Subject: Inspection robot for our substations

We look after high-voltage substations for several grid companies. Our people walk every yard daily to read gauges and look for hot joints, often close to live equipment. We want a four-wheeled robot to do these rounds, with a zoom camera and a thermal camera on a pan-and-tilt head. We expect to build 150 a year for five years.

It drives on roads and trench covers at 1 m/s or more, climbs 15° ramps and clears objects 70 mm high. It must pass a 700 mm gate while the head turns, and turn round on a path 1 m wide. Limits are 850 mm long, 1.1 m high with the cameras at any angle, and 100 kg. The stop button must halt it within 0.5 m on the level. One person must be able to push a dead robot aside.

The lenses belong at least 700 mm up. They must look from 25° below level to straight overhead, and get from any bearing to any other in 4 s. Each camera module is 50 x 60 x 81 mm and 0.5 kg; the thermal camera's lens is 70 mm across. Gauges must stay readable in rain. People will grab a camera, so allow 200 N on it, downward or along the lens, without damage.

It lives outdoors: IP55. It should run five hours at an average of 200 W. Our docks charge a 25.6 V battery at 6 A through two sprung contacts that press up from the ground, 64 mm apart across the lane, with 4 mm of travel. Allow 30 mm of parking error along the lane and 15 mm across.

Aim for a build cost of €25,000 and at most €60,000 of one-off tooling. Our works machines, welds, cuts and folds metal. Nearby suppliers cast, forge, mould, extrude, spin, print, coat and build electronics.

The designer's answer:

**1. What the yard asks of the wheels**

I size the drives for the full 100 kg.
- Ramp: 100 × 9.81 × sin 15° × 0.155 m = 39 N m in all. With the centre of mass 340 mm up (an estimate), the downhill pair carries 78 %, so each of its wheels gives 15 N m.
- Bumps: I allow 3 g on the battery.
- A hand on a camera: 200 N at its tail.

**2. Turning on a 1 m path**

Steered front wheels at 35° lock, even on a 324 mm wheelbase, put the outer wheel 324 / tan 35° + 268 = 731 mm from the turning centre. That needs 1.46 m. I drive all four wheels and steer by skidding. The deck's corners then sweep a circle of about 810 mm.

Skidding costs torque: 245 N × 0.8 × 162/226 × 0.155 m = 21.8 N m a wheel. The short wheelbase of 324 mm on a 452 mm track makes this possible. A 452 mm wheelbase would fit the length limit but ask 30 N m. The push on a camera needs it all the same, as the check below shows.

A 200 W, 3,000 rpm servo gives 0.64 N m. Through 40:1 at 90 % that is 23 N m at 75 rpm, or 1.2 m/s.

**3. Wheels, and drives that fit between them**

Pneumatic tyres of 310 mm put the lowest point, the charging contacts, 85 mm up. Tyres of 250 mm under the same tub would leave 55 mm. There is no suspension; the tyres take small unevenness.

In-line gear motors don't fit: 105 mm lie between gearbox face and centreline, and the motor alone is 136 mm long. Right-angle gearboxes let the motors stand upright.

Each axle runs in two 6204 bearings, 25 mm apart. In a spot turn the side force gives 196 N × 0.155 m = 30 N m, and the weight adds 8. That is 49 MPa of bending in the 20 mm axle at the outer bearing, and about 1.8 kN on a bearing that stands 6.5 kN. A keyed coupling with 1.5 mm of end float keeps thrust out of the gearbox.

**4. A tub that is also the frame**

A cast tub would need large patterns or dies. I fold it from 3 mm 5052 sheet and weld in two side plates and two bulkheads of 8 mm plate, located by tabs. The drives' screw holes are drilled through skin and plate after welding, so distortion doesn't move them.

Five hours at 200 W is 1,000 Wh. A 25.6 V, 50 Ah pack holds 1,280. At 11.5 kg it belongs low, between the axles. The pedestal blocks the way up, so it comes out downward on a floor hatch. A tray above it holds it in foam and carries the switchgear.

For that the robot goes onto trestles, and 80 kg is too much to lift by hand. So each side plate carries an eye of the same plate near both ends, under the deck's service openings. Should two of the four carry the full 100 kg, each takes 491 N at 50 mm from its two 3 mm welds. The notch for the aerials leaves one of them only 22 of its 36 mm, which makes 44 MPa. The slings' lean adds some 5, against 65 where welding anneals the plate; a proof load must confirm it.

**5. Rain from above**

The deck plate rests on the frame, 3.6 mm above the tub's edge. That gap sets the squeeze of a 6 mm foam seal. Over it lie three ASA covers. Injection tools for parts this wide would take much of the tooling money, so they are vacuum formed. The nose needs screw bosses, which forming can't give; its one moulding tool is shared by 750 noses.

**6. Lenses above 700 mm**

Four 19 mm square posts raise the head's foot to 610 mm, and the tilt axis lies at 817 mm. The box between the posts houses computer, radio and controller behind removable panels, and carries the laser scanner.

**7. A head that never unwinds**

At 60°/s, a head with end stops could need 360°, or 6 s. Endless pan never needs more than 180°, or 3 s. So the wires pass a slip ring and a hollow spindle.

A hand at the tail stands 235 mm from the pan axis: 200 N × 0.235 m = 47 N m. Two 6005 bearings, 34 mm apart, take 1.4 kN each against 6.5 kN. The spindle sees 38 MPa at its lower bearing.

Pan and tilt each have the same drive: a 100 W servo, a 2:1 belt and a 60:1 worm. It gives 0.32 × 2 × 0.95 × 60 × 0.3 = 11 N m. Cameras of 6 kg, 30 mm out of balance, need 1.8. A spur or planetary stage would need a brake to hold; the worm's 4.5° lead holds from a friction of 0.08. A push along the lens, 176 mm off the pan axis, thrusts the worm with 200 × 176 / 37.5 = 940 N. Two pins under the worm block take it.

**8. Looking straight up**

The cameras hang on both ends of one tilt shaft, beside the head. As they tilt up, their tails still pass 29 mm above the pedestal's screw heads. The range is -30° to +90°, with pins 3° beyond. Under the hand's load and the camera's weight, the shaft's 20 mm ends see about 23 MPa of bending and 24 MPa of shear, before the keyseat's notch effect.

Both housings are cut from one extrusion, which saves a die. A wiper clears the zoom window, and heaters keep dew off.

**9. Stopping, charging and wiring**

The stop button starts a 2 m/s² ramp: 1.22² / (2 × 2) = 0.37 m. After 0.7 s a safety relay cuts the drives and drops the spring brakes. Each brake has a latching release lever for pushing.

Two copper plates under the floor meet the dock; an ideal diode blocks a reversed entry. All leads run inside. Those for the head pass trimmed windows to the pedestal, rise through the spindle and enter the cameras through the tilt shaft, with loose turns for the tilt.

**Making it, at 150 a year**
- Tub, frame, panels, trays, sunshades: laser-cut 5052, folded where needed. Bends and welds need no dies of their own.
- Pan base, collar, head floor, head covers, bezels: milled 6061, with related seats bored in one set-up.
- Head shell, camera housings: 6063 extrusions, whose ribs take the end screws. The worm blocks are cut from a 6061 extrusion.
- Axles, couplings, wheel hubs, pan spindle: turned C45. Tilt shaft, seal sleeves: stainless 303. Worms: 42CrMo4, hardened and polished.
- Rims: spun DC01 halves, so the tyre needs no levering.
- Charge block: milled acetal. Plug cover: sintered PA12. Gaskets: laser-cut EPDM or die-cut foam.
- Bought: gear motors, drivers, bearings, seals, worm wheels, slip ring, encoders, battery, switchgear, computer, scanner, sonars, windows, tyres.

**Assembly and service**
1. Slot the frame together, weld on its lifting eyes, weld it into the tub, drill, tap and coat.
2. Fit nose, buttons, charger and drains.
3. Lower each gear motor, then push its axle cartridge in from outside.
4. Fit the power tray, raise the battery on its hatch, and mount the wheels.
5. Build the electronics on the deck plate, close the tub and fit the covers.
6. Fit scanner, rear panel and top plate.
7. Build the pan joint, set its worm mesh, lower the shell, and slide in the tilt unit and left cover.
8. Clamp on the cameras, plug them through their open tails and close the caps.
9. Plug the head in and close the side panels.

The end covers slide out to reach motors, drivers and brake levers. The side panels open on thumb screws.

To change the battery, take off both end covers and lift the robot by its four eyes onto trestles. Slings 0.8 m long hang from a spreader of 800 x 220 mm, and pass the cameras by some 50 mm at any pan angle. The centre of mass lies about 16 mm above the eyes, so the spreader hangs from a bridle, not from a ring in its middle. A lift table carries the hatch before its screws come out.

**Check against the brief**
- Speed 1 m/s: met, 1.2.
- 15° ramp: torque met, 15 N m against 23. It would tip at about 25°. Braking downhill at 2 m/s² on 15° reaches the tipping limit (4.54 × 0.34 against 9.48 × 0.162), so this wheelbase is too short for it. The longer one that the push on a camera calls for, below, gives 9.48 × 0.226 = 2.14 against 1.54: to be tested.
- Clearance 70 mm: met, 85 before the tyres sink under load.
- Gate 700 mm: met, 607 with the head turning.
- Path 1 m: width met, 0.81. The margin in torque is thin: 21.8 N m of the rated 23 at 100 kg, with 35 for short peaks. It rests on an assumed friction of 0.8, to be measured in the yards before I choose stronger gear motors.
- Length 850 mm: met, 753. Height 1.1 m: met, 986 mm at the worst tilt.
- Mass 100 kg: 80 estimated, and possibly nearer 89; to be weighed.
- Stop in 0.5 m: 0.37 plus reaction; to be tested.
- Pushing a dead robot: levers fitted, but both end covers must come off first; effort to be tested.
- Lens height 700 mm: met, 817 when level and 755 at full downward tilt. View -25° to overhead: met. Any bearing in 4 s: 3 s plus acceleration, met.
- Camera modules: met; 50 x 60 x 81 mm fits housings 116 x 122 mm inside, and the 70 mm lens a 74 mm window.
- Gauges readable in rain: wiper fitted; to be tested.
- 200 N on a camera: bearings hold, 1.4 kN against 6.5. The shafts' keyseat notches must still be worked out. The worm teeth see 35 N m, not the rated 10, and so about 560 MPa on their flanks: to be worked out against the bronze's yield, with a larger module if it dents, and to be tested. A level push fore or aft tips the robot (163 N m against 127), so damage can't be excluded, and someone could end up under it: missed. The wheelbase must grow to 452 mm, which resists with 80 × 9.81 × 0.226 = 177 N m. That is barely enough: along a lens tilted 17° down the push also lifts, and makes 200 × √(0.817² + 0.248²) = 171 N m, so the finished robot's mass and its centre must be checked. Sideways the track gives the same 177 N m, and must grow too if they fall short. Tub ends and charging contacts must make room for the moved drives. Turning then asks for gear motors rated above 30 N m, with drivers and fuses to match, which weigh and cost more, and for a circle of about 0.9 m.
- IP55: to be tested.
- Five hours at 200 W: met with a new pack, using 78 % of it; cold and ageing take from the rest. Below 0 °C its cells mustn't be charged, so the pack needs a heater, which the model lacks.
- Dock: parking error met; flats of 77 x 40 mm cover ±30 and ±15, and the ramps rise 5.5 mm. Whether 4 mm of travel also covers changes in tyre pressure is to be tested.
- Cost and tooling: not costed; parts and tools must be priced before release. Formed covers, folded sheet, the shared extrusion and the repeated worm drive serve them.

Other weak spots: only 1.1 mm of wall remains under the worm wheel's key in the spindle and under the camera keys in the tilt shaft, and changing the battery needs trestles, a hoist and a lift table. Lifting 80 kg onto the trestles by hand, or dropping 11.5 kg out of the floor, could still crush someone who does without them. This stays open: the hatch needs catches that hold it once its screws are out, and the eyes a warning plate. Neither is drawn yet.

The model that follows still lacks the longer wheelbase, the stronger gear motors with their drivers and fuses, the battery's heater, the hatch's catches and the eyes' warning plate, and I won't release it without them.

design.py (build123d, millimetres) builds the pieces and their assembly, and ends with product, the parts list, where each made piece names the folder of its shop programs. Its other words: bodies: what moves as one, the first standing still; joins: how the copies of a body hold; joints: a tree, each at 0 in the pose drawn; flexible: thin and springy; couples: gears, screws, belts and cables; rolls: how it runs on the floor; cables: drawn only; order: each copy with the way it comes from, and how far; show: about six seconds of the product at work; along: threaded on before the wire is fixed; bends: pressed aside as the other moves; yearly: how many are made in a year; spec: the ratings, loads, sizes and flows of such a product; drives: what moves each axis; tools: tool points with their payload. Part 1 of 5:

FILE: design.py
"""Four-wheel substation inspection robot with a two-camera pan-tilt head. It faces +x."""

import math
from collections import namedtuple
from functools import cache

from build123d import *


# Holes start at their points and go in against the normal. Kinds: plain, blind, ream, dowel (reamed, blind), tap (blind), thread (through), sunk (d is the screw's).
Holes = namedtuple("Holes", "points normal d depth kind", defaults=["plain"])
# A turned shape starts at z0; each step is (diameter, z at which it ends).
Round = namedtuple("Round", "z0 outside inside", defaults=[()])
# A boxed electric unit: length, width, height, and the plugs on its top. It has a screw ear at each end.
Unit = namedtuple("Unit", "long wide high plugs")

FORE, AFT, LEFT, RIGHT, UP, DOWN = (1, 0, 0), (-1, 0, 0), (0, 1, 0), (0, -1, 0), (0, 0, 1), (0, 0, -1)
BOTH = (-1, 1)


def sin(angle):
    return math.sin(math.radians(angle))


def cos(angle):
    return math.cos(math.radians(angle))


def tan(angle):
    return math.tan(math.radians(angle))


def circle_of(count, d, z, start=0):
    return [(d / 2 * cos(start + 360 * k / count), d / 2 * sin(start + 360 * k / count), z) for k in range(count)]


def grid_of(xs, ys, zs):
    return [(x, y, z) for x in xs for y in ys for z in zs]


def pair(half, middle=0):
    return middle - half, middle + half


# ---------------------------------------------------------------- standard sizes
PITCH = {2.5: 0.45, 3: 0.5, 4: 0.7, 5: 0.8, 6: 1, 8: 1.25, 12: 1.75}  # ISO 261
CORE = {2.5: 2.05, 3: 2.5, 4: 3.3, 5: 4.2, 6: 5, 8: 6.8}
CLEAR = {2.5: 2.9, 3: 3.4, 4: 4.5, 5: 5.5, 6: 6.6, 8: 9}  # ISO 273
CAP_HEAD = {2.5: 4.5, 3: 5.5, 4: 7, 5: 8.5, 6: 10, 8: 13}  # ISO 4762
HEX_KEY = {2.5: 2, 3: 2.5, 4: 3, 5: 4, 6: 5, 8: 6}
SUNK_HEAD = 2.24  # ISO 10642, in diameters
TAP_RUNOUT = 3  # pitches drilled past a blind thread
KEY_DEPTH = {4: (2.5, 1.8), 5: (3, 2.3), 6: (3.5, 2.8), 8: (3.1, 3.3)}  # DIN 6885: in the shaft, in the hub
LOW_KEYS = {8: 5}  # height to DIN 6885-3, for hollow shafts
WHEEL_BEARING, HEAD_BEARING, WORM_BEARING = (20, 28.6, 47, 14), (25, 32, 47, 12), (8, 12.5, 22, 7)  # 6204, 6005, 708: bore, land, outside, width
SEAL_D, SEAL_W = 40, 7  # DIN 3760
LEAD_IN, PANEL_NUT, TIGHT_SEAT = 0.5, 4, 0.02  # a tight seat is N7
SHEET, SHEET_R = 3.04, 4
FLAT_SEAL, FLAT_SEAL_FITTED, SCREW_SEAL_FITTED = 2, 1.45, 1.55  # free, under a panel part and under a screw head
FLAT_SEALS = {"Stop button seal": (22.2, 29), "Power button seal": (19.1, 23), "Beacon seal": (22.2, 47), "Aerial seal": (12.2, 18), "Deck screw seal": (4.1, 8.5)}
SEALING_RINGS, SEALING_RING_T = {4: (4.5, 7), 6: (6.7, 11), 8: (8.7, 14)}, 1  # bonded seals: a steel ring bears the screw, and a rubber lip in it seals
GASKET_T, GASKET_FITTED, GASKET_BAND = 1, 0.8, 3.5  # EPDM sheet, and the width of a gasket that lies in a rebate
FOAM_T, FOAM_FITTED = 3, 2
CLINCH_D, CLINCH_STANDOFF = 5.4, (4.2, 12)  # shanks of the self-clinching M4 nut and M3 standoff
BLIND_NUT = (9.8, 7)  # height of the closed self-clinching nut, and of its thread
BREATHER = (12, 5, 8, 5.5, (6, 1))  # drain and vent plug: head, height, thread, length, mouth
TRIM_T, TRIM_LIP, TRIM_UPSTAND = 1, 3, 6  # edge trim of the cable ways, which stands up as a dam on the deck plate
THIN, PLATE, BOARD_T = 1.9, 7.94, 1.6
EXTERNAL_CIRCLIP_T = 1.2  # ring thickness
EXTERNAL_CIRCLIP_LUG = 4.4  # height of the lugs, across the ring
EXTERNAL_CIRCLIP_B = 3  # ring's width opposite the gap
EXTERNAL_CIRCLIP_HOLE = 2  # plier holes
EXTERNAL_CIRCLIP_WIDE = 4  # width of a lug, along the ring
EXTERNAL_CIRCLIP_GROOVE = 23.9  # groove diameter
EXTERNAL_CIRCLIP_GAP = 4.2  # gap between the lugs, fitted
INTERNAL_CIRCLIP_T = 1.75  # ring thickness
INTERNAL_CIRCLIP_LUG = 6.4  # height of the lugs, across the ring
INTERNAL_CIRCLIP_B = 4.4  # ring's width opposite the gap
INTERNAL_CIRCLIP_HOLE = 2.5  # plier holes
INTERNAL_CIRCLIP_GROOVE = 49.5  # groove diameter
INTERNAL_CIRCLIP_GAP = 7.3  # gap between the lugs, fitted

# ---------------------------------------------------------------- pose
PAN_ANGLE, TILT_ANGLE = -108, 11
TILT_RANGE, WIPER_SWEEP = (-30, 90), 85

# ---------------------------------------------------------------- wheels and drives: z runs outward from the robot's middle, x is up
TYRE_D, TYRE_W, AXLE_X, TRACK_Y = 310, 84, 162, 226
AXLE_Z = TYRE_D / 2
TYRE_GROOVES, TYRE_CROWN_R, TYRE_SHOULDER, TYRE_WIDEST = (-18, -6, 6, 18), 62, 27, 116
TYRE_RIBS = ((100, 39.1), (135, 37.3))  # rings on the sidewalls: radius, and distance from the middle
RIM_T, RIM_R, RIM_PILOT = 2.66, 4, 44
RIM = [(RIM_PILOT / 2 + 0.2, 0), (74, 0), (76, 28), (86, 33)]  # the face toward the tyre
WHEEL_PCD, WHEEL_BOLTS = 92, 3  # as many rim screws stand between them, in hexagon press nuts
RIM_NUT, RIM_NUT_COLLAR = (8, 13, 6.5), (10, 2)  # thread, across flats, height; diameter and length
RIM_HOLES = Holes(circle_of(WHEEL_BOLTS, WHEEL_PCD, RIM_T), UP, CLEAR[8], RIM_T)
RIM_SCREW_HOLES = RIM_HOLES._replace(points=circle_of(WHEEL_BOLTS, WHEEL_PCD, RIM_T, 180 / WHEEL_BOLTS))
RIM_NUT_HOLES = RIM_SCREW_HOLES._replace(d=RIM_NUT_COLLAR[0])
VALVE_Z, VALVE_R, VALVE_TIP = 11, 61, 32  # in the outer half, where it leaves 13 of the seat to the tyre's bead
VALVE_ROOT = RIM[1][0] + (RIM[2][0] - RIM[1][0]) * VALVE_Z / RIM[2][1]
VALVE_HOLE = Holes([(0, -VALVE_ROOT - 1, VALVE_Z)], RIGHT, 8.3, 6)
GEAR_CUBE, GEAR_FROM, GEAR_FACE, GEAR_PILOT, GEAR_SHAFT, GEAR_TIP, MOTOR_TOP = 60, 3, 105, 40, 16, 133, 166  # 40:1 right-angle reducer
GEAR_TAPS = Holes(circle_of(4, 52, GEAR_FACE, 45), UP, 5, 10, "thread")
MOTOR_PLUGS = (100, 148)  # power and brake, encoder
BRAKE_LEVER, LEVER_T, LEVER_W = [(120, 0), (120, 6), (140, 6), (160, 26)], 3, 12  # its grip is cranked out under the service opening: along the motor, out from it
TUB_Y = 171
FRAME_Y = TUB_Y - SHEET - PLATE
FLANGE_D, FLANGE_PCD, SPIGOT_D, BELL_WALL, BELL_FLANGE, HOUSING_FLANGE = 100, 86, 62, 7, 14, 8  # the bell clears the floor by 2
BELL_PILOT, BELL_PILOT_H, BELL_PLAY = 67, 3, 0.3  # in the side plate
BELL = Round(GEAR_FACE, [(70, FRAME_Y - BELL_FLANGE), (FLANGE_D, FRAME_Y), (BELL_PILOT, FRAME_Y + BELL_PILOT_H)],
             [(GEAR_PILOT, GEAR_FACE + BELL_WALL), (SPIGOT_D, FRAME_Y + BELL_PILOT_H)])
BELL_HOLES = Holes([(x, y, GEAR_FACE) for x, y, _ in GEAR_TAPS.points], DOWN, CLEAR[5], BELL_WALL)
BELL_TAPS = Holes(circle_of(4, FLANGE_PCD, FRAME_Y, 45), UP, 8, BELL_FLANGE, "thread")
BELL_OWN_TAPS = Holes(circle_of(2, FLANGE_PCD, FRAME_Y, 90), UP, 4, BELL_FLANGE, "thread")  # they hold the gear motor while the bearing housing is off
BEARINGS_AT = (160, 185)
BEARINGS_END = BEARINGS_AT[1] + WHEEL_BEARING[3]
CLIP_SLOT = 1.85  # DIN 472
HOUSING = Round(154, [(SPIGOT_D - 0.05, TUB_Y), (FLANGE_D, TUB_Y + HOUSING_FLANGE), (58, 207.5)],
                [(47, BEARINGS_AT[0] - CLIP_SLOT), (INTERNAL_CIRCLIP_GROOVE, BEARINGS_AT[0]), (47, BEARINGS_END), (SEAL_D, 207.5)])
HOUSING_HOLES = Holes(circle_of(4, FLANGE_PCD, TUB_Y + HOUSING_FLANGE, 45), UP, CLEAR[8], HOUSING_FLANGE)
HUB_FROM, HUB_FACE, HUB_TO, HUB_FLANGE = 209, TRACK_Y - RIM_T, 236, 11
AXLE_COLLAR = 28  # the bearings' shoulders, and the seal's track
SLEEVE = Round(BEARINGS_END, [(AXLE_COLLAR, HUB_FROM)], [(20, HUB_FROM)])
HUB = Round(HUB_FROM, [(40, HUB_FACE - HUB_FLANGE), (113, HUB_FACE), (RIM_PILOT, HUB_TO)], [(20, HUB_TO)])
HUB_TAPS = Holes(circle_of(WHEEL_BOLTS, WHEEL_PCD, HUB_FACE), UP, 8, HUB_FLANGE, "thread")
HUB_HOLES = Holes([(x, y, HUB_FACE) for x, y, _ in RIM_SCREW_HOLES.points], UP, CAP_HEAD[8] + 1, HUB_FLANGE)  # round the rim screws' heads
AXLE_SHOULDER, AXLE_THREAD, AXLE_WASHER = 158, (12, 238, 257), (13, 35, 5)
AXLE = Round(GEAR_TIP + 1, [(GEAR_SHAFT - 0.03, AXLE_SHOULDER), (20.01, BEARINGS_AT[0] + WHEEL_BEARING[3]), (AXLE_COLLAR, BEARINGS_AT[1]), (20.01, BEARINGS_END),
                            (19.97, 234), (9.4, AXLE_THREAD[1]), (AXLE_THREAD[0], AXLE_THREAD[2])])  # k6 bearing seats
GEAR_KEYSEAT, AXLE_KEYSEATS = (GEAR_SHAFT, 5, 20, 121.5), [(GEAR_SHAFT, 5, 20, 146), (20, 6, 20, 221.5)]  # shaft, key, length, middle
COUPLING_FLOAT = 1.5  # it ends short of the axle's shoulder, so that it passes no thrust
COUPLING = Round(109, [(31, AXLE_SHOULDER - COUPLING_FLOAT)], [(GEAR_SHAFT, AXLE_SHOULDER - COUPLING_FLOAT)])
COUPLING_TAP = Holes([(0, 15.5, GEAR_KEYSEAT[3])], LEFT, 5, 9, "thread")

# ---------------------------------------------------------------- tub: z from the floor's underside
FLOOR_Z, TUB_X, TUB_LEAN, TUB_BEVEL = 100, 294, 13, 34
WALL_FLAT = TUB_Y - TUB_BEVEL
WALL_CORNER = WALL_FLAT - SHEET * tan(22.5)  # where the inner faces of wall and bevel meet
BEVEL_RUN = TUB_Y - SHEET - WALL_CORNER
WELD_GAP = 0.1
DECK_Z, DECK_T, DECK_PLATE_T, DECK_PLATE_R = 354, 3, 3.42, 4.5
PLATE_Z = DECK_Z - DECK_T - FOAM_FITTED
FRAME_H = PLATE_Z - DECK_PLATE_T - FLOOR_Z
TUB_SEAL, TUB_SEAL_W, TUB_SEAL_FITTED = 6, 6, 3.6
TUB_H = FRAME_H - TUB_SEAL_FITTED
WALL_H = (TUB_H - SHEET / 2 * sin(TUB_LEAN)) / cos(TUB_LEAN)  # the middle of an end wall's leaning edge lies level with the hull's edge, under the seal
SIDE_PLATE = [(222, 8), (276, 100), (307, 232), (307, FRAME_H), (291, FRAME_H), (291, 228), (213, 228), (213, FRAME_H)]  # one half, notched for the aerials
BULKHEAD_X = 92  # inner face
# Tabs on the bulkheads locate the side plates, and the frame in the hull, for welding
TAB_W, TAB_PLAY, SIDE_TAB, SIDE_TABS_Z, FLOOR_TAB, FLOOR_TAB_Y = 24, 0.2, 6, (45, 205), 2.5, 100
SIDE_PLATE_TAPS = Holes(grid_of((*pair(204), *pair(299)), [FRAME_H], [PLATE / 2]), LEFT, 4, 10, "tap")
LIFT_EYE, LIFT_EYE_HOLE, LIFT_EYE_AT = (66, 36), (50, 12), (291 + PLATE / 2, 224)  # length and height; its hole's distance from the side plate, and diameter; its middle there, flush with the notch
SIDE_PLATE_HOLES = [Holes([(x + v, AXLE_Z - FLOOR_Z + u, PLATE) for x in pair(AXLE_X) for u, v, _ in taps.points], UP, CLEAR[taps.d], PLATE) for taps in (BELL_TAPS, BELL_OWN_TAPS)]
HULL_HOLES = [Holes([(x, s * TUB_Y, z) for x, z, _ in SIDE_PLATE_HOLES[0].points], (0, s, 0), CLEAR[BELL_TAPS.d], SHEET) for s in BOTH]
BELL_SINKS = [Holes([(x, s * TUB_Y, z) for x, z, _ in SIDE_PLATE_HOLES[1].points], (0, s, 0), BELL_OWN_TAPS.d, SHEET, "sunk") for s in BOTH]
BULKHEAD_TAPS = Holes(grid_of(pair(126), [FRAME_H], [PLATE / 2]), LEFT, 4, 10, "tap")
EAR, EAR_T, PLUG_H = 6, 3, 10  # of boxed units
DRIVER, DRIVER_X, DRIVER_Z = Unit(88, 72, 30, [(x, 22) for x in (-34, -17, 17, 34, 0)]), 252, 166  # under the service openings
DRIVER_TAPS = Holes(grid_of(pair(DRIVER_X), pair(DRIVER.long / 2 + EAR, DRIVER_Z), [PLATE]), UP, 3, PLATE, "thread")
BATTERY, BATTERY_POLES, POLE_D, POLE_H = (180, 280, 160), [(-20, 102), (60, 102)], 16, 16
BATTERY_PLUG = (20, 102)  # the data plug of its management board
HATCH, HATCH_WAY, HATCH_R = (240, 324), (184, 286), 8  # the battery stands on this plate, which seats on the floor's underside
HATCH_SEAL, HATCH_GROOVE, HATCH_SEAL_RUN = (6, 5), (6.5, 3.5), (210, 294)  # width and height of the foam and of its groove, and their middle line
GUTTER = (192, 20, 2)  # under the battery
HATCH_DRAIN = Holes([(0, 0, -PLATE)], DOWN, BREATHER[2], PLATE - GUTTER[2], "thread")
HATCH_NUTS = Holes(grid_of(pair(113), (*pair(44), *pair(132)), [0]) + grid_of(pair(44), pair(155), [0]), DOWN, CLINCH_D, SHEET)
HATCH_HOLES = Holes(HATCH_NUTS.points, UP, CLEAR[4], PLATE)
DRAINS = grid_of(pair(236), [108], [0])
PAD, PAD_FITTED, PAD_Y = (116, 20, 6), 4, 128
TRAY_Z = BATTERY[2] + PAD_FITTED + SHEET  # its top face
TRAY_PLAY, TRAY_LIP, TRAY_SKIRT, TRAY_EAR = 2, 28, 32, 20  # it hangs clear of the frame all round, by four ears on ledges
TRAY_X, TRAY_Y = BULKHEAD_X - TRAY_PLAY, BATTERY[1] / 2 + PAD_FITTED + SHEET
LEDGE, LEDGE_TAB, LEDGE_Z = (28, 17), 11, TRAY_Z - SHEET  # in each corner of the frame, with a tab in the bulkhead
LEDGE_TAP = Holes([(-19, -9, PLATE / 2)], UP, 5, PLATE, "thread")
TRAY_HOLES = Holes([point for x, y, _ in LEDGE_TAP.points for point in grid_of(pair(BULKHEAD_X + x), pair(FRAME_Y + y), [0])], UP, CLEAR[6], SHEET)  # oversize, for the welded frame
BULKHEAD_WAY, BULKHEAD_WAYS = (104, 34), grid_of(pair(62), [220], [0])  # for the cables
WAY_R = 12
SHUNT, SHUNT_AT = Unit(76, 36, 20, [(-28, 0)]), (-58, 178)  # on the front bulkhead
STABILISER = SHUNT._replace(plugs=[(-28, y) for y in pair(9)])  # in the same place on the rear bulkhead
SHUNT_TAPS = Holes(grid_of(pair(SHUNT.long / 2 + EAR, SHUNT_AT[0]), [SHUNT_AT[1]], [PLATE]), UP, 3, PLATE, "thread")
TRAY_UNITS = {  # the unit, and its middle on the tray
    "Safety relay": (Unit(70, 34, 38, [(x, y) for y in pair(9) for x in (-25, -8, 9, 26)]), (-60, 34)),
    "Distribution block": (Unit(78, 36, 26, [(x, y) for y in pair(9) for x in (-30, -15, 0, 15, 30)]), (-20, 34)),
    "Contactor": (Unit(70, 36, 38, [(-22, 0), (0, 0), (22, 0)]), (21, 34)),
    "Main fuse": (Unit(70, 30, 28, [(-22, 0), (0, 0), (22, 0)]), (60, 34)),
}
TRAY_UNIT_TAPS = Holes([(x, v, 0) for unit, (x, y) in TRAY_UNITS.values() for v in pair(unit.long / 2 + EAR, y)], UP, 3, SHEET, "thread")
STANDOFF_H, STUD = 8, 6
POWER_BOARD, POWER_BOARD_Y, BOARD_EDGE = (130, 80), -72, 5
POWER_BOARD_HOLES = [(x, y) for x in pair(POWER_BOARD[0] / 2 - BOARD_EDGE) for y in pair(POWER_BOARD[1] / 2 - BOARD_EDGE)]
TRAY_STANDOFFS = Holes([(x, y + POWER_BOARD_Y, 0) for x, y in POWER_BOARD_HOLES], UP, CLINCH_STANDOFF[0], SHEET)
POWER_SOCKETS = {"battery": (42, 27), "charge": (-42, 27), "converter": (42, -27), "head": (22, -27), "scanner": (2, -27), "relay": (-18, -27), "button": (-42, -27)}
SOCKET_ROWS = 5.5  # Mini-Fit Jr.
CHARGE_X, CHARGE_BLOCK, CONTACT, CONTACT_Y, CONTACT_SCREWS = -236, (76, 150, 10), (80, 40, SHEET), 32, 15  # under the floor
CONTACT_RAMP, CONTACT_RAMP_ANGLE = 16, 20  # both ends are bent up, and lead the dock's contacts on
CONTACT_STUD, CONTACT_NUT = 30, 2.4  # the contacts' screws are their terminals too: the lug lies between two nuts
TOWER, TOWER_R, TOWER_PLAY = (49, 19, 10), 7.5, 0.5  # each pole's terminals stand on a tower of the block, 6 above the floor and its drains
CHARGE_TAPS = Holes(grid_of(pair(28), pair(65), [0]), UP, 4, CHARGE_BLOCK[2], "thread")
CHARGE_HOLES = Holes(grid_of(pair(CONTACT_SCREWS), pair(CONTACT_Y), [TOWER[2]]), UP, CLEAR[3], TOWER[2] + CHARGE_BLOCK[2])
CONTACT_HOLES = Holes(grid_of(pair(CONTACT_SCREWS), [0], [0]), DOWN, 3, SHEET, "sunk")
# On the end walls x runs across, y up the slope and z outward.
SPEAKER, SPEAKER_R, SPEAKER_AT = (112, 104, 23), 9, (-54, 122)
SPEAKER_TAPS = Holes(grid_of(pair(44), pair(40), [0]), DOWN, 4, 9, "thread")
STOP_AT, STOP_HOLE, STOP_DEEP = (76, 148), 22.3, 47  # IEC 60947-5-1 panel hole
BUTTON_AT, BUTTON_HOLE, BUTTON_DEEP = (76, 102), 19.2, 30
GLAND_D, GLAND_H, GLANDS_AT = 12, 22, grid_of((-116, 0, 116), [119], [-SHEET])  # for the sonars' leads
NOSE_SCREWS, NOSE_BOSS = grid_of(pair(121), (24, 159), [0]), 16  # screwed from inside
NOSE_INSERT, INSERT_PITCH = (6, 10, 14), 1.5  # its outer M10 cuts its own thread in the boss
INSERT_SEATS = Holes(NOSE_SCREWS, DOWN, 8.8, NOSE_INSERT[2] + 3, "blind")

# ---------------------------------------------------------------- nose: sizes in the tub's frame
NOSE_X, NOSE_FLAT, NOSE_Y, NOSE_CHEEK, NOSE_T, NOSE_R = 371, 108, 164.5, 27, 3, 4
NOSE_CHIN, NOSE_BROW, NOSE_TOP, CHIN_ANGLE, BROW_ANGLE, NOSE_DRAFT = 54, 146, 160, 47, 35, 1
NOSE_TAB, NOSE_PANEL = (42, 35, 26), (136, 40, 82)  # half widths and lower edge; width, height and middle
SONAR_Z, SONAR_CHEEK_Y, SONAR_D, SONAR_DEEP = 120, 136, 18, 16
NOSE_SLOTS, NOSE_SLOT, NOSE_SLOT_Y, NOSE_SLOT_Z = (46, 70, 94), (14, 3.3), 15, (16, 32)  # drain slots in the chin, to each side; in the front wall's frame

# ---------------------------------------------------------------- deck: z from its top
DECK_X, DECK_Y, DECK_CORNER, DECK_H, DECK_SLOPE, DECK_R, DECK_DRAFT = 377, 199, (60, 52), 37, 22, 6, 3
MID_DECK, RIB_W, RIB_H, DECK_LAP = (-194, 166), 18, 4.5, 7
DECK_SCREW_DOWN, DECK_END_SCREWS, DECK_TAB = 16, pair(75), (24, 21)
DECK_KNEE = DECK_SLOPE + DECK_T * tan(22.5) - FOAM_FITTED  # where the tabs leave the deck plate, from the deck's edge
DECK_PLATE_INSET, DECK_SEAL_W = 25, 5
# Under each rib an end cover's inner edge slides beneath the lip of a bar, which holds it down on its seal and dams the rain off it
DECK_BAR, BAR_FOOT, BAR_PLAY, DECK_SEAL_IN = (12.7, 346, 6.35), 8, 1, 5  # the cover's edge lies BAR_PLAY from the foot, and DECK_SEAL_IN from the seal
BAR_MOUTH = FOAM_FITTED + DECK_T + 0.1  # under the lip, with play for the formed sheet: the foam stays squeezed by 26 % or more
BAR_TAPS = Holes(grid_of([-BAR_FOOT / 2], (0, *pair(75), *pair(150)), [0]), DOWN, 3, DECK_BAR[2], "thread")
DECK_WAYS = {"Middle way trim": ((168, 88), grid_of([0], pair(84), [-DECK_PLATE_T])), "Rear way trim": ((48, 88), grid_of([-131], pair(84), [-DECK_PLATE_T]))}
DECK_SIDE_SCREWS = {"front": [204], "middle": [-146, -14, 118], "rear": [-218]}
BEACON_HOLE, BEACON_BASE, BEACON_STEM = Holes([(308, 0, 0)], UP, 22.5, DECK_T), 11, 24
AERIAL_HOLES, AERIAL_STEM = Holes([(-222, 154, 0), (-270, 154, 0), (-240, -154, 0)], UP, 12.3, DECK_T), 16
SERVICE_OPENINGS, AERIAL_SLOT = ((172, 338), (-328, -200)), (DECK_LAP + 2, 20)  # they let beacon and aerials slide out with their covers

# ---------------------------------------------------------------- pedestal: x from its middle, z from the deck plate
PED_X, PED_HALF, PED_TOP, POST, TOP_T = -22, 143, 610, 19.05, 6.35
PED_H = PED_TOP - PLATE_Z
POST_X, POST_Y, POST_H = PED_HALF - SHEET - POST / 2, 144, PED_H - TOP_T
PED_Y = POST_Y + POST / 2 + FOAM_FITTED + SHEET
RAIL, RAIL_HALF = 12.7, POST_X - POST / 2  # sills and lintels of the side panels, butted and bonded to the posts
PANEL_SCREW_Z, KNOB_Z = (51, 203), (25, 229)
PANEL_SEAL_W, PANEL_SPACER = 5, (CLEAR[4], 8, FOAM_FITTED)  # the seal runs inside the thumb screws, which tighten on spacers
DECK_OPENING = (pair(PED_HALF + 1.2, PED_X), pair(PED_Y + 1), 3.5)  # round the pedestal: x, y, corner radius
POSTS = grid_of(pair(POST_X), pair(POST_Y), [0])
POST_HOLES = [Holes([(0, 0, 0)], DOWN, 6, 15, "tap"), Holes([(0, 0, POST_H)], UP, 5, 12, "tap"),
              Holes(grid_of([POST / 2], [0], PANEL_SCREW_Z), FORE, 4, 11, "tap"), *(Holes(grid_of([0], [s * POST / 2], KNOB_Z), (0, s, 0), 4, 6, "tap") for s in BOTH)]
RACK, RACK_X, RACK_FOOT = (200, 205), -20, 30  # the equipment panel
RACK_SCREWS = grid_of((RACK_X - 85, RACK_X, RACK_X + 85), [21], [0])
RACK_UNITS = {  # the unit, its side of the panel, and x and z of its middle
    "Computer": (Unit(168, 124, 52, [(x, -50) for x in (-60, -20, 20, 60, 0)]), -1, RACK_X, 122),
    "Motion controller": (Unit(84, 68, 28, [(x, y) for y in (-22, 0, 22) for x in (-30, -10, 10, 30)]), 1, 22, 72),
    "Network switch": (Unit(84, 64, 26, [(x, y) for y in pair(16) for x in (-30, -10, 10, 30)]), 1, 22, 162),
    "Converter": (Unit(58, 68, 30, [(-16, -22), (16, -22), (16, 0), (-16, 22), (16, 22)]), 1, -77, 72),
    "Radio": (Unit(58, 64, 24, [(-18, -18), (0, -18), (18, -18), (14, 18), (-14, 18)]), 1, -77, 162),
}
RACK_TAPS = Holes([(u, SHEET, z) for unit, _, x, z in RACK_UNITS.values() for u in pair(unit.long / 2 + EAR, x)], LEFT, 3, SHEET, "thread")
IMU, IMU_AT = Unit(36, 28, 16, [(0, 0)]), (22, -19)  # at the robot's turning centre
IMU_TAPS = Holes(grid_of(pair(IMU.long / 2 + EAR, PED_X + IMU_AT[0]), [IMU_AT[1]], [0]), UP, 3, DECK_PLATE_T, "thread")
RACK_NUTS = Holes([(PED_X + x, y, 0) for x, y, _ in RACK_SCREWS], UP, CLINCH_D, DECK_PLATE_T)
DECK_PLATE_SINKS = Holes([(x, y, 0) for x, *_ in SIDE_PLATE_TAPS.points for y in pair(FRAME_Y + PLATE / 2)]
                         + [(x, y, 0) for y, *_ in BULKHEAD_TAPS.points for x in pair(BULKHEAD_X + PLATE / 2)], UP, 4, DECK_PLATE_T, "sunk")
# The scanner's x starts at the front panel's face.
LIDAR_W, LIDAR_BACK, LIDAR_SPLIT, LIDAR_AXIS = 155, -31, 31, 62
LIDAR_Z, LIDAR_WAIST, LIDAR_BROW, LIDAR_TOP = 89, 161, 253, 262
LIDAR_TAPS = Holes(grid_of([LIDAR_BACK], pair(50), (122, 217)), AFT, 6, 10, "thread")
LIDAR_SIDE_HOLES = [Holes(grid_of([16], [s * (LIDAR_W / 2 - 2.5)], (122, 217)), (0, s, 0), 6, 8, "blind") for s in BOTH]
LIDAR_BAND, LIDAR_SCREW_ANGLE = 20, 36  # the bands of its hood, and the two screws in the lower one
BRACKET_Y, BRACKET_EDGE, BRACKET_Z = 84, 108, (107, 232)
BRACKET_NUTS = Holes(grid_of([-SHEET], pair(99), (120, 219)), FORE, CLINCH_D, SHEET)
PLUG_COVER, PLUG_COVER_SEAT = (36, 146, 14), 30  # depth, width, lower edge
PLUG_COVER_NUTS = Holes(grid_of(pair(48), [56], [0]), UP, CLINCH_D, SHEET)
CHEVRONS, CHEVRON = (62, 71, 80), (36, 14, 2.5, 0.8)  # grooves in its face: their points; half width, drop, width and depth
LIDAR_PLUGS, LIDAR_HOLE_Z, CABLE_HOLE = grid_of([20], pair(14), [LIDAR_Z - PLUG_H]), 48, 16
MIC_Z, MIC_EAR, MIC_HALF, MIC_HOLE_Z, MIC_COLLAR = (41, 89, 197, 222), 6, 51, 65, 7
MIC_NUTS = Holes(grid_of(pair(42), (62, 210), [0]), UP, CLINCH_D, SHEET)

# ---------------------------------------------------------------- head: z from its foot, x the way it looks
FOOT, FOOT_T, FOOT_CUT, FOOT_BOLTS, NECK, NECK_CUT, NECK_H, BASE_FLOOR, BASE_ROOM = 160, 7, 8, 132, 128, 14, 51, 8, 116
BASE_HOLES = Holes(grid_of(pair(FOOT_BOLTS / 2), pair(FOOT_BOLTS / 2), [FOOT_T]), UP, CLEAR[6], FOOT_T)
BASE_DRAIN = Holes([(-NECK / 2, 0, BASE_FLOOR + 1.6)], AFT, 3, 7)
RATING_PLATE, RATING_PLATE_Z = (58, 30, 0.91), 29  # on the neck's left side
RATING_HOLES = Holes(grid_of(pair(25), pair(11), [RATING_PLATE[2]]), UP, CLEAR[3], RATING_PLATE[2])
RATING_TAPS = Holes([(x, NECK / 2, RATING_PLATE_Z + y) for x, y, _ in RATING_HOLES.points], LEFT, 3, 6, "tap")
TOP_TAPS = Holes([(x, y, TOP_T) for x, y, _ in BASE_HOLES.points], UP, 6, TOP_T, "thread")
COLLAR, COLLAR_CUT, COLLAR_Z, BODY_Z, FLOOR_T, CORNER_R = 134, 12, 53, 75, 14, 6
FLOOR_TOP = BODY_Z + FLOOR_T
COLLAR_NOTCH = (8, 4, 2)  # marks the way the head looks: width, length and depth
BOSS_D, BOSS_Z, PILOT_D, PILOT_H, PILOT_PLAY, COLLAR_RECESS = 62, 22, 60, 3, 0.06, (118, 13)
PAN_BEARINGS = (32, BODY_Z + PILOT_H - HEAD_BEARING[3])
SPINDLE_PILOT, SPINDLE_FLANGE, SPINDLE_SHOULDER, SPINDLE_TOP, WIRE_BORE = 26, 6, 30, 123, 16.5
SPINDLE = Round(3, [(SPINDLE_PILOT - 0.04, BASE_FLOOR), (56, BASE_FLOOR + SPINDLE_FLANGE), (SPINDLE_SHOULDER, PAN_BEARINGS[0]), (25.01, BODY_Z + PILOT_H), (24.97, 119),
                    (EXTERNAL_CIRCLIP_GROOVE, 120.3), (24.97, SPINDLE_TOP)], [(WIRE_BORE, SPINDLE_TOP)])  # groove to DIN 471
BEARING_SPACER = Round(PAN_BEARINGS[0] + HEAD_BEARING[3], [(31, PAN_BEARINGS[1])], [(25.2, PAN_BEARINGS[1])])
OUTER_SPACER = Round(BEARING_SPACER.z0, [(HEAD_BEARING[2] - 0.2, PAN_BEARINGS[1])], [(41, PAN_BEARINGS[1])])
WHEEL_SPACER = Round(BODY_Z + PILOT_H, [(31, FLOOR_TOP)], [(25.2, FLOOR_TOP)])
SPINDLE_TAPS = Holes(circle_of(3, 45, BASE_FLOOR, 60), UP, 5, BASE_FLOOR, "thread")
SPINDLE_HOLES = Holes([(x, y, z + SPINDLE_FLANGE) for x, y, z in SPINDLE_TAPS.points], UP, CLEAR[5], SPINDLE_FLANGE)
SLIP_RING_TAPS = Holes(circle_of(3, 39, BASE_FLOOR), UP, 3, BASE_FLOOR, "thread")
SLIP_RING, SLIP_FLANGE, SLIP_ROTOR = (30, 40), (48, 2.4), (14, 10)  # diameter and length of each
WIRE_TUBE, WIRE_TUBE_Z = (15.875, 0.9), (1, 129)  # turns the slip ring's rotor; the rotor's plugs, 13 across at most, pass its bore of 14.1
TUBE_NOTCH, TUBE_PLAY = (4, 6.7), 0.3  # width and depth, for the tube arm's tongue
COLLAR_TAPS = Holes(grid_of(pair(52), pair(48), [BODY_Z]), UP, 5, 13, "tap")
FLOOR_SINKS = Holes([(x, y, FLOOR_TOP) for x, y, _ in COLLAR_TAPS.points], UP, 5, FLOOR_T, "sunk")
FLOOR_HOLE = 42  # its rim holds the upper bearing down
TILT_Z, BODY_R, BODY_Y, HOOD_T = 207, 68, 83, 5
HOOD_IN, HOOD_CHAMFER = BODY_R - HOOD_T, 3
FLOOR_PLAN = [(-HOOD_IN, -BODY_Y), (HOOD_IN, -BODY_Y), (HOOD_IN, BODY_Y), (-HOOD_IN, BODY_Y)]
PORT_X, PORT_Z, PORT_D = 60, (110, 183), 11
HOOD_TAPS = [Holes(grid_of(pair(PORT_X), [s * BODY_Y], PORT_Z), (0, s, 0), 4, 11, "tap") for s in BOTH]
HOOD_ROW, HOOD_ROW_Z = (-60, -20, 20, 60), 83
FLOOR_TAPS = [Holes(grid_of([s * HOOD_IN], HOOD_ROW, [HOOD_ROW_Z]), (s, 0, 0), 3, 7, "tap") for s in BOTH]
HOOD_SINKS = [Holes(grid_of([s * BODY_R], HOOD_ROW, [HOOD_ROW_Z]), (s, 0, 0), 3, HOOD_T, "sunk") for s in BOTH]
AXIS_DRIVER, AXIS_DRIVER_Z = (14, 70, 38), 157
AXIS_DRIVER_HOLES = Holes(grid_of([BODY_R], pair(30), pair(14, AXIS_DRIVER_Z)), FORE, CLEAR[3], HOOD_T)
AXIS_DRIVER_TAPS = Holes([(HOOD_IN, y, z) for _, y, z in AXIS_DRIVER_HOLES.points], FORE, 3, 7, "thread")
NAME_PLATE = (68, 36, 0.91)  # on the head's front, under the driver's screws
FUSE_HOLDER, FUSE_HOLDER_AT = (10, 24, 10), (2, -6)  # on the driver's outlet for the wiper
PURGE_TAPS = Holes(grid_of([0], pair(60), [TILT_Z + BODY_R]), UP, 4, HOOD_T + 1, "thread")
# On a side cover z runs inward from its inner face, and x down from the tilt axis.
COVER_IN, COVER_T, COVER_BEVEL, COVER_NOTCH, COVER_SEAT, LIP_PLAY = 81, 20, 11, 10, 7, 0.2
COVER_LIP = BODY_Y - COVER_IN
TILT_SHIM = (37, 46.8, 0.5)  # DIN 988, behind each bearing: a thicker or thinner one sets the shaft's end play
COVER_BORE = HEAD_BEARING[3] + TILT_SHIM[2]
COVER_HOLES = Holes(grid_of([TILT_Z - z for z in PORT_Z], pair(PORT_X), [-COVER_LIP]), UP, CLEAR[4], COVER_SEAT)
COVER_POCKET_DEPTH, POCKET_R = 14, 7
RIGHT_POCKET, LEFT_POCKET = (81, 112, 47), (31, 112, 33)  # from, to, half width
VENT_TAP = Holes([(TILT_Z - PORT_Z[0], 0, -COVER_T)], DOWN, BREATHER[2], COVER_T - COVER_POCKET_DEPTH, "thread")  # in the right cover
HEAD_BOARD, HEAD_BOARD_X = (72, 92), 60
HEAD_BOARD_HOLES = [(x, y) for x in pair(HEAD_BOARD[0] / 2 - BOARD_EDGE) for y in pair(HEAD_BOARD[1] / 2 - BOARD_EDGE)]
HEAD_BOARD_TAPS = Holes([(x + HEAD_BOARD_X, y, 0) for x, y in HEAD_BOARD_HOLES], UP, 3, 7, "tap")
HEAD_SOCKETS = {"zoom": (-31, -22), "tilt encoder": (-31, 2), "pan encoder": (-31, 24), "thermal": (-20, -28), "slip ring": (-20, -6), "driver": (-20, 12)}

# ---------------------------------------------------------------- worm drive of pan and tilt: z along the wheel's axis from the face that carries it
MODULE, TEETH, WORM_D, BACKLASH = 1.25, 60, 16, 0.04  # the backlash comes off the worm alone: 0.06 degrees at the wheel
# Once the mesh is set, worm and wheel are packed with a synthetic gear grease for bronze, NLGI 2, -40 to 120 C
WHEEL_D, WORM_LEAD = MODULE * TEETH, math.pi * MODULE
WORM_X, WORM_Z, WHEEL_FACE = (WHEEL_D + WORM_D) / 2, 16, 10
WORM_WHEEL = Round(0, [(31, 2), (40, WORM_Z - WHEEL_FACE / 2), (WHEEL_D + 3 * MODULE, WORM_Z + WHEEL_FACE / 2), (40, 22)], [(25, 22)])
WHEEL_KEY, WHEEL_KEY_Z = (25, 8, 20), 11  # the wheel has the standard keyway; the low key leaves the spindle 1.1 of wall
SPINDLE_KEYSEAT = (*WHEEL_KEY, FLOOR_TOP + WHEEL_KEY_Z)
WORM_WHEEL_TAP, WHEEL_SCREW_SUNK = Holes([(20, 0, 6.5)], FORE, 4, 4.5, "thread"), 0.6  # its set screw bears on the key, and takes out its play
# The worm block is one piece: both bearing seats are bored in one pass, and the worm goes in from the cap's end.
BLOCK_Y, BLOCK_T, BLOCK_HALF, BLOCK_FOOT, BLOCK_HOLE, BLOCK_R = 25, 10, 14, (34.5, 13), 18, 3.5
BLOCK_WALL, BLOCK_ROOM_R, WORM_CAP_T = 4, 6.5, 3.04  # back and floor of the room between its cheeks
WORM_SHIM = (16, 21.8, 0.3)  # DIN 988, under the cap: it is chosen to preload the pair
RACE_STEP, RACE_PLAY = 2, 0.04
WORM_SEAT = BLOCK_Y + WORM_BEARING[3]
BLOCK_ENDS = (-BLOCK_Y - BLOCK_T, WORM_SEAT + WORM_SHIM[2])  # at the motor's pulley, at the cap
WORM_CAP_TAPS = Holes(grid_of(pair(BLOCK_HALF - BLOCK_R), pair(BLOCK_HALF - BLOCK_R), BLOCK_ENDS[1:]), UP, 3, 6, "tap")
WORM_CAP_HOLES = Holes([(x, y, WORM_CAP_T) for x, y, _ in WORM_CAP_TAPS.points], UP, CLEAR[3], WORM_CAP_T)
PULLEY_Y = BLOCK_Y + BLOCK_T + 1
WORM_HALF, WORM_FLAT = 12, (3.5, PULLEY_Y, PULLEY_Y + 8)
WORM = Round(-WORM_SEAT, [(8.005, -BLOCK_Y), (11.5, -WORM_HALF), (WORM_D + 2 * MODULE, WORM_HALF), (11.5, BLOCK_Y), (8.005, WORM_SEAT), (7.98, PULLEY_Y + 16)])
BLOCK_SCREWS, BLOCK_SCREW_Y = (21, 29), 26
BLOCK_TAPS = Holes(grid_of([WORM_X + x for x in BLOCK_SCREWS], pair(BLOCK_SCREW_Y), [0]), UP, 4, 8.5, "tap")
BLOCK_HOLES = Holes(grid_of(BLOCK_SCREWS, [BLOCK_FOOT[1] - WORM_Z], pair(BLOCK_SCREW_Y)), LEFT, 4.8, BLOCK_FOOT[1])  # oversize, to set the mesh
# Two pins in slots under the block guide it straight toward the wheel, and take the worm's thrust.
THRUST_PIN, THRUST_PIN_OUT, THRUST_PINS_X = (5, 16), 6, (0, 24.5)
GUIDE_SLOT, GUIDE_SLOTS_X = (14.5, THRUST_PIN[0] + 0.04, 6.5), [x - 4 for x in THRUST_PINS_X]  # length, width and depth; their middles
THRUST_SEATS = Holes([(WORM_X + x, 0, 0) for x in THRUST_PINS_X], UP, THRUST_PIN[0], 11, "dowel")
# The mesh screw bears on the outer pin: from tight mesh, 40 degrees draw the block back 0.055, which is the backlash. Then the four screws are tightened.
MESH_TAP, MESH_SCREW_SUNK = Holes([(BLOCK_FOOT[0], 4 - WORM_Z, 0)], FORE, 3, 7.5, "thread"), 1.5
PULLEYS, BELT_PITCH, BELT_W, BELT_SPAN, PULLEY_SCREW_Z, BELT_Z = (20, 40), 2, 6, 37.46, 3.5, 11.5  # GT2, a belt of 68 teeth
SERVO, SERVO_L, SERVO_PILOT, SERVO_PCD, SERVO_IN = 40, 71, 30, 46, 9
SERVO_UP = math.sqrt(BELT_SPAN**2 - SERVO_IN**2)
SERVO_TAPS = Holes(circle_of(2, SERVO_PCD, 0, 45), UP, 4, 8, "thread")
SERVO_HOLES = Holes([(x - SERVO_IN, SERVO_UP - y, BLOCK_ENDS[0]) for x, y, _ in SERVO_TAPS.points], DOWN, 5, BLOCK_T)  # oversize, to tighten the belt
RING_D, RING_Z, RING_W = 64, 22, 8
READER_SCREWS, READER_HALF, READER_TOP = grid_of([-46], pair(13), [20]), 17.5, 35
READER_TAPS = Holes([(x, y, 0) for x, y, _ in READER_SCREWS], UP, 3, 7, "tap")

# ---------------------------------------------------------------- cameras: z along the lens from the tilt axis, x to the head's left, y up
CAMERA_Y, OCTAGON, CASE_WALL, CASE_SIDE, CASE_Z = 176, (64, 29), 3, 6, (-156, 116)
CAMERA_HUB_Z, CAMERA_HUB_T, CAMERA_PILOT, CAMERA_PLAY = 102, 10, 28, 0.05
TILT_STEP, TILT_TIP = 109, 134  # the hub stops on the step
HUB_O_RING, HUB_GROOVE = (22, 1.5), (22.6, 104.5, 106.5)  # it seals hub to shaft ahead of the keyway: bore and cord; the groove's floor, from and to
TILT_BAR, TILT_BORE, TILT_SLOT = 31.75, 12.7, (36, 12, 25)  # the cables' way in: length, width, middle
TILT_SEAT = 24.98  # ground to a slip fit: bearings, worm wheel and encoder ring slide on by hand
TILT_SHAFT = Round(-TILT_TIP, [(19.97, -TILT_STEP), (TILT_SEAT, -HUB_GROOVE[2]), (HUB_GROOVE[0], -HUB_GROOVE[1]), (TILT_SEAT, RING_Z + RING_W - COVER_IN), (TILT_BAR, COVER_IN),
                               (TILT_SEAT, HUB_GROOVE[1]), (HUB_GROOVE[0], HUB_GROOVE[2]), (TILT_SEAT, TILT_STEP), (19.97, TILT_TIP)], [(TILT_BORE, TILT_TIP)])
CAMERA_HUB = Round(CAMERA_HUB_Z, [(47, CAMERA_HUB_Z + CAMERA_HUB_T), (CAMERA_PILOT - CAMERA_PLAY, TILT_TIP)], [(25 + CAMERA_PLAY, TILT_STEP), (20, TILT_TIP)])
CLAMP_D, CLAMP_W, CLAMP_SLIT, CLAMP_SCREW_X, CLAMP_SEAT = 48, 15, 1.6, 18.5, 6  # the collar that squeezes the hub's slit end onto the shaft
CLAMP_TAP = Holes([(CLAMP_SCREW_X, -CLAMP_SLIT / 2, CLAMP_W / 2)], LEFT, 6, 18, "thread")
TILT_KEYSEATS = [(*WHEEL_KEY, WHEEL_KEY_Z - COVER_IN), *((20, 4, 20, z) for z in pair((TILT_STEP + TILT_TIP) / 2))]  # the hollow ends bear no deeper keys
STOP_PEG, STOP_PEG_FROM, STOP_PIN, STOP_PIN_OUT, STOP_R, OVERRUN = (8, 28), 7, (6, 20), 10, 30, 3  # a peg in the shaft meets a pin in the left cover just past each end of the tilt
STOP_PEG_SEAT = Holes([(-TILT_BAR / 2, 0, COVER_IN - 7)], AFT, STOP_PEG[0], 12, "ream")
STOP_ANGLES = [end + s * (OVERRUN + math.degrees(math.asin((STOP_PEG[0] + STOP_PIN[0]) / 2 / STOP_R))) for s, end in zip(BOTH, TILT_RANGE)]
STOP_PIN_SEATS = Holes([(-STOP_R * cos(angle), -STOP_R * sin(angle), 0) for angle in STOP_ANGLES], UP, STOP_PIN[0], 11, "dowel")
CAMERA_HUB_SINKS = Holes(circle_of(4, 36, CAMERA_HUB_Z, 45), DOWN, 4, CAMERA_HUB_T, "sunk")
CAP_SCREWS = [(x, y) for x in pair(57) for y in pair(29)]
BEZEL_SCREWS, CASE_RIB = CAP_SCREWS + [(0, 57.5)], 10
CASE_PAD = 6  # each rib ends in a pad: cap and bezel seat on these, and squeeze a soft foam gasket by a third all round
CASE_TAPS = [Holes([(x, y, CASE_Z[1]) for x, y in BEZEL_SCREWS], UP, 3, 9, "tap"), Holes([(x, y, CASE_Z[0]) for x, y in CAP_SCREWS], DOWN, 3, 9, "tap")]
BEZEL_T, CAP_T = 8, 4.76
CAP_SINKS = Holes([(x, y, CAP_T) for x, y in CAP_SCREWS], UP, 3, CAP_T, "sunk")
BEZEL_SINKS = Holes([(x, y, BEZEL_T) for x, y in BEZEL_SCREWS], UP, 3, BEZEL_T, "sunk")
SHADE_T, SHADE_R, SHADE_Z, SHADE_LOW, SHADE_IN, SHADE_SCREWS = 1.52, 2, (-170, 152), -12, 62, (-138, 88)
WINDOW_T, PANE_PLAY, PANE_BED = 3, 1, 0.2  # silicone fills the play and the bed
ZOOM_WINDOW, THERMAL_WINDOW = (46, 56), (74, 82)  # opening, pane
LAMPS, LAMP_D, LAMP_DEEP = [(-19, 45), (19, 45)], 20, 14
RETAINER_T = 2.28
ZOOM_TAPS = Holes(grid_of(pair(35), pair(18), [0]), DOWN, 3, 4.5, "tap")
THERMAL_TAPS = Holes(circle_of(4, 91, 0, 45), DOWN, 3, 4.5, "tap")
WIPER_AT, WIPER_PARK, WIPER_LIFT, WIPER_T, WIPER_HUB_L, WIPER_BLADE, WIPER_SADDLE = (10, -47), 143, 4, 4.76, 17, (28, 76), (47, 57, 2)
# The arm is a leaf spring, bent further than it sits: 2.2 mm at the blade, which it presses on with 1.4 N.
LEAF_W, LEAF_T, LEAF_R, LEAF_KNEE, LEAF_CRANK, LEAF_FREE = 6, 0.46, 2, 20, 30, 4
WIPER_TAPS = Holes(circle_of(2, 17, 0), UP, 2.5, 5, "thread")
WIPER_MOTOR_L, WIPER_FLAT, WIPER_PRESS = 62, 1.5, 0.4
WIPER_HOLE = Holes([(*WIPER_AT, 0)], DOWN, 4.3, BEZEL_T)
WIPER_SEAL = Holes([(*WIPER_AT, 0)], DOWN, 6.6, 1.8)  # for the O-ring
WIPER_HEADS = Holes([(WIPER_AT[0] + x, WIPER_AT[1] + y, 0) for x, y, _ in WIPER_TAPS.points], DOWN, 5.5, 3)  # for the motor's screws
WIPER_HUB_HOLES = [Holes([(0, 0, WIPER_T)], UP, 4, WIPER_T, "ream"), Holes([(-6, 0, WIPER_T / 2)], AFT, 2.5, 5, "thread")]
WIPER_HUB_TAPS = Holes(grid_of((6.5, 13), [0], [WIPER_T]), UP, 2.5, WIPER_T, "thread")
CORE_BLOCK, CORE_FROM, LENS_TO, CORE_PLUGS = (50, 60), 30, 111, [(0, 0), (-14, -18), (14, -18), (-14, 18), (14, 18)]  # both camera modules
CORE_TAPS = Holes([(-14, -CORE_BLOCK[1] / 2, 44), (14, -CORE_BLOCK[1] / 2, 44), (-14, -CORE_BLOCK[1] / 2, 74)], RIGHT, 3, 7, "thread")
CRADLE_Z, CRADLE_W = (-52, 24, 82), 42  # tail, riser, nose
CRADLE_NUTS = Holes(grid_of([0], [CASE_WALL - OCTAGON[0]], (-40, 2)), RIGHT, CLINCH_D, SHEET)
CRADLE_HOLES = Holes([(x, -OCTAGON[0], z) for x, _, z in CRADLE_NUTS.points], RIGHT, CLEAR[4], CASE_WALL)
CASE_DRAINS = Holes(grid_of(pair(21), [-OCTAGON[0]], (-140, 95)), RIGHT, 4, CASE_WALL, "thread")  # their screws come out to drain and purge a housing
HEATER, HEATER_Z = (36, 5, 50), -100

# ================================================================ features that many pieces share
def block(x, y, z, mode=Mode.ADD):
    """A box between two values on each axis."""
    with Locations((sum(x) / 2, sum(y) / 2, sum(z) / 2)):
        Box(abs(x[1] - x[0]), abs(y[1] - y[0]), abs(z[1] - z[0]), mode=mode)


def rod(d, z0, z1, at=(0, 0), mode=Mode.ADD, plane=Plane.XY):
    with Locations(plane.location * Pos(at[0], at[1], (z0 + z1) / 2)):
        Cylinder(d / 2, abs(z1 - z0), mode=mode)


def outline(points, r=0, plane=Plane.XY):
    with BuildSketch(plane) as sketch:
        with BuildLine():
            Polyline(*points, close=True)
        make_face()
        if r:
            fillet(sketch.vertices(), r)
    return sketch.sketch


def prism(points, z0, z1, r=0, plane=Plane.XY, mode=Mode.ADD):
    extrude(outline(points, r, plane.offset(z0)), amount=z1 - z0, dir=plane.z_dir, mode=mode)


def oblong(x, y):
    return [(x[0], y[0]), (x[1], y[0]), (x[1], y[1]), (x[0], y[1])]


def octagon(x, y, cut_x, cut_y=None):
    half = [(x - cut_x, -y), (x, (cut_y or cut_x) - y), (x, y - (cut_y or cut_x)), (x - cut_x, y)]
    return half + [(-u, -v) for u, v in half]


def hexagon(across):
    return [p[:2] for p in circle_of(6, across / cos(30), 0)]


def window(x, y, r, z=(-20, 20), plane=Plane.XY):
    prism(oblong(x, y), *z, r, plane, Mode.SUBTRACT)


def cable_ways(size, points):
    for x, y, _ in points:
        window(pair(size[0] / 2, x), pair(size[1] / 2, y), WAY_R)


def seats(holes, lift=0):
    """A place at the mouth of each hole, with z out of it."""
    return [Plane(point, z_dir=holes.normal).location * Pos(0, 0, lift) for point in holes.points]


def far_seats(holes, lift=0):
    """A place at the far end of each hole, with z out of it."""
    return [seat * Rot(180, 0, 0) for seat in seats(holes, -holes.depth - lift)]


def drill(*sets):
    hanging = (Align.CENTER, Align.CENTER, Align.MAX)
    for holes in sets:
        d = CLEAR[holes.d] if holes.kind == "sunk" else holes.d
        with Locations(*seats(holes)):
            Cylinder(d / 2, holes.depth, align=hanging, mode=Mode.SUBTRACT)
            if holes.kind == "tap":
                Cylinder(CORE[d] / 2, holes.depth + TAP_RUNOUT * PITCH[d], align=hanging, mode=Mode.SUBTRACT)
            if holes.kind == "sunk":
                Cone(d / 2, SUNK_HEAD * holes.d / 2, (SUNK_HEAD * holes.d - d) / 2, align=hanging, mode=Mode.SUBTRACT)


def pierce(d, points, z=(-20, 20)):
    drill(Holes([(p[0], p[1], z[1]) for p in points], UP, d, z[1] - z[0]))


def is_groove(z0, steps, k, side):
    ends = [z0] + [z for _, z in steps]
    return 0 < k < len(steps) - 1 and ends[k + 1] - ends[k] <= 2 and all(side * (steps[j][0] - steps[k][0]) > 0 for j in (k - 1, k + 1))


def contour(z0, steps, side):
    """(radius, z) along an outside (side 1) or a bore (side -1), with a lead-in on every standing corner but a ring groove's."""
    points, ends = [], [z0] + [z for _, z in steps]
    for k, (d, _) in enumerate(steps):
        for j, z, way in ((k - 1, ends[k], 1), (k + 1, ends[k + 1], -1)):
            stands = not 0 <= j < len(steps) or side * (d - steps[j][0]) > 2.4 * LEAD_IN and not is_groove(z0, steps, j, side)
            points += [(d / 2 - side * LEAD_IN, z), (d / 2, z + way * LEAD_IN)][::way] if stands else [(d / 2, z)]
    return points


def turn(points, mode=Mode.ADD):
    revolve(outline(points, plane=Plane.XZ), Axis.Z, mode=mode)


def turned(shape):
    bore = contour(shape.z0, shape.inside, -1) if shape.inside else [(0, shape.z0), (0, shape.outside[-1][1])]
    turn(contour(shape.z0, shape.outside, 1) + bore[::-1])


def seat_bore(d, mouth, floor):
    """A bore about z with a lead-in at its mouth."""
    turn([(0, mouth), (d / 2 + LEAD_IN, mouth), (d / 2, mouth + math.copysign(LEAD_IN, floor - mouth)), (d / 2, floor), (0, floor)], Mode.SUBTRACT)


def keyseat(d, key, length, z):
    with BuildSketch(Plane((d / 2 - KEY_DEPTH[key][0], 0, z), x_dir=UP, z_dir=FORE)) as slot:
        SlotOverall(length, key)
    extrude(slot.sketch, amount=key, mode=Mode.SUBTRACT)


def keyway(shape, key):
    block((0, min(shape.inside)[0] / 2 + KEY_DEPTH[key][1]), pair(key / 2), (shape.z0, shape.inside[-1][1]), Mode.SUBTRACT)


def bent_section(points, t, r, plane):
    """Bent sheet: one face runs through the points, and the metal lies to its left."""
    line = [Vector(p) for p in points]
    ways = [(b - a).normalized() for a, b in zip(line, line[1:])]
    lefts = [Vector(-way.Y, way.X) for way in ways]
    other = [p + (a + b) * (t / (1 + a.dot(b))) for p, a, b in zip(line, lefts[:1] + lefts, lefts + lefts[-1:])]
    with BuildSketch(plane) as section:
        with BuildLine():
            Polyline(*line, *other[::-1], close=True)
        make_face()
        for k in range(1, len(line) - 1):
            inner, outer = (other[k], line[k]) if ways[k - 1].cross(ways[k]).Z > 0 else (line[k], other[k])
            fillet(section.vertices().sort_by_distance(inner)[0], r)
            fillet(section.vertices().sort_by_distance(outer)[0], r + t)
    return section.sketch


def fold(points, t, r, z0, z1, plane=Plane.XY):
    extrude(bent_section(points, t, r, plane.offset(z0)), amount=z1 - z0, dir=plane.z_dir)


def make_round(shape, *holes):
    with BuildPart() as piece:
        turned(shape)
        drill(*holes)
    return piece.part


# ================================================================ tub
def wall_plane(end):
    """The outer face of the front (1) or rear (-1) wall, in the tub's frame."""
    return Plane((end * TUB_X, 0, 0), x_dir=(0, end, 0), z_dir=(end * cos(TUB_LEAN), 0, -sin(TUB_LEAN)))


def tower_plan(x, y, play=0):
    return outline(oblong(pair(TOWER[0] / 2 + play, x), pair(TOWER[1] / 2 + play, y)), TOWER_R + play)


def tower_windows(x):
    for y in pair(CONTACT_Y):
        extrude(tower_plan(x, y, TOWER_PLAY), amount=SHEET, mode=Mode.SUBTRACT)


def hatch_way():
    window(pair(HATCH_WAY[0] / 2), pair(HATCH_WAY[1] / 2), HATCH_R)
    for y in pair(FLOOR_TAB_Y):  # notches for the bulkheads' tabs
        window(pair(BULKHEAD_X + PLATE + TAB_PLAY), pair(TAB_W / 2 + TAB_PLAY, y), 0)


def hatch_seal_plan(out):
    """The seal's middle line, moved outward."""
    return outline(oblong(*(pair(side / 2 + out) for side in HATCH_SEAL_RUN)), 2 * HATCH_R + out)


def hatch_seal_band(wide):
    with BuildSketch() as band:
        add(hatch_seal_plan(wide / 2))
        add(hatch_seal_plan(-wide / 2), mode=Mode.SUBTRACT)
    return band.sketch


def gutter_plan():
    return outline(oblong(pair(GUTTER[0] / 2), pair(GUTTER[1] / 2)), HATCH_R)


def hatch_blank():
    with BuildPart() as blank:
        prism(oblong(pair(HATCH[0] / 2), pair(HATCH[1] / 2)), -PLATE, 0, 2 * HATCH_R)
    return blank.part


def make_battery_hatch():
    with BuildPart() as hatch:
        add(hatch_blank())
        extrude(hatch_seal_band(HATCH_GROOVE[0]), amount=-HATCH_GROOVE[1], mode=Mode.SUBTRACT)
        extrude(gutter_plan(), amount=-GUTTER[2], mode=Mode.SUBTRACT)
        drill(HATCH_HOLES, HATCH_DRAIN)
    return hatch.part
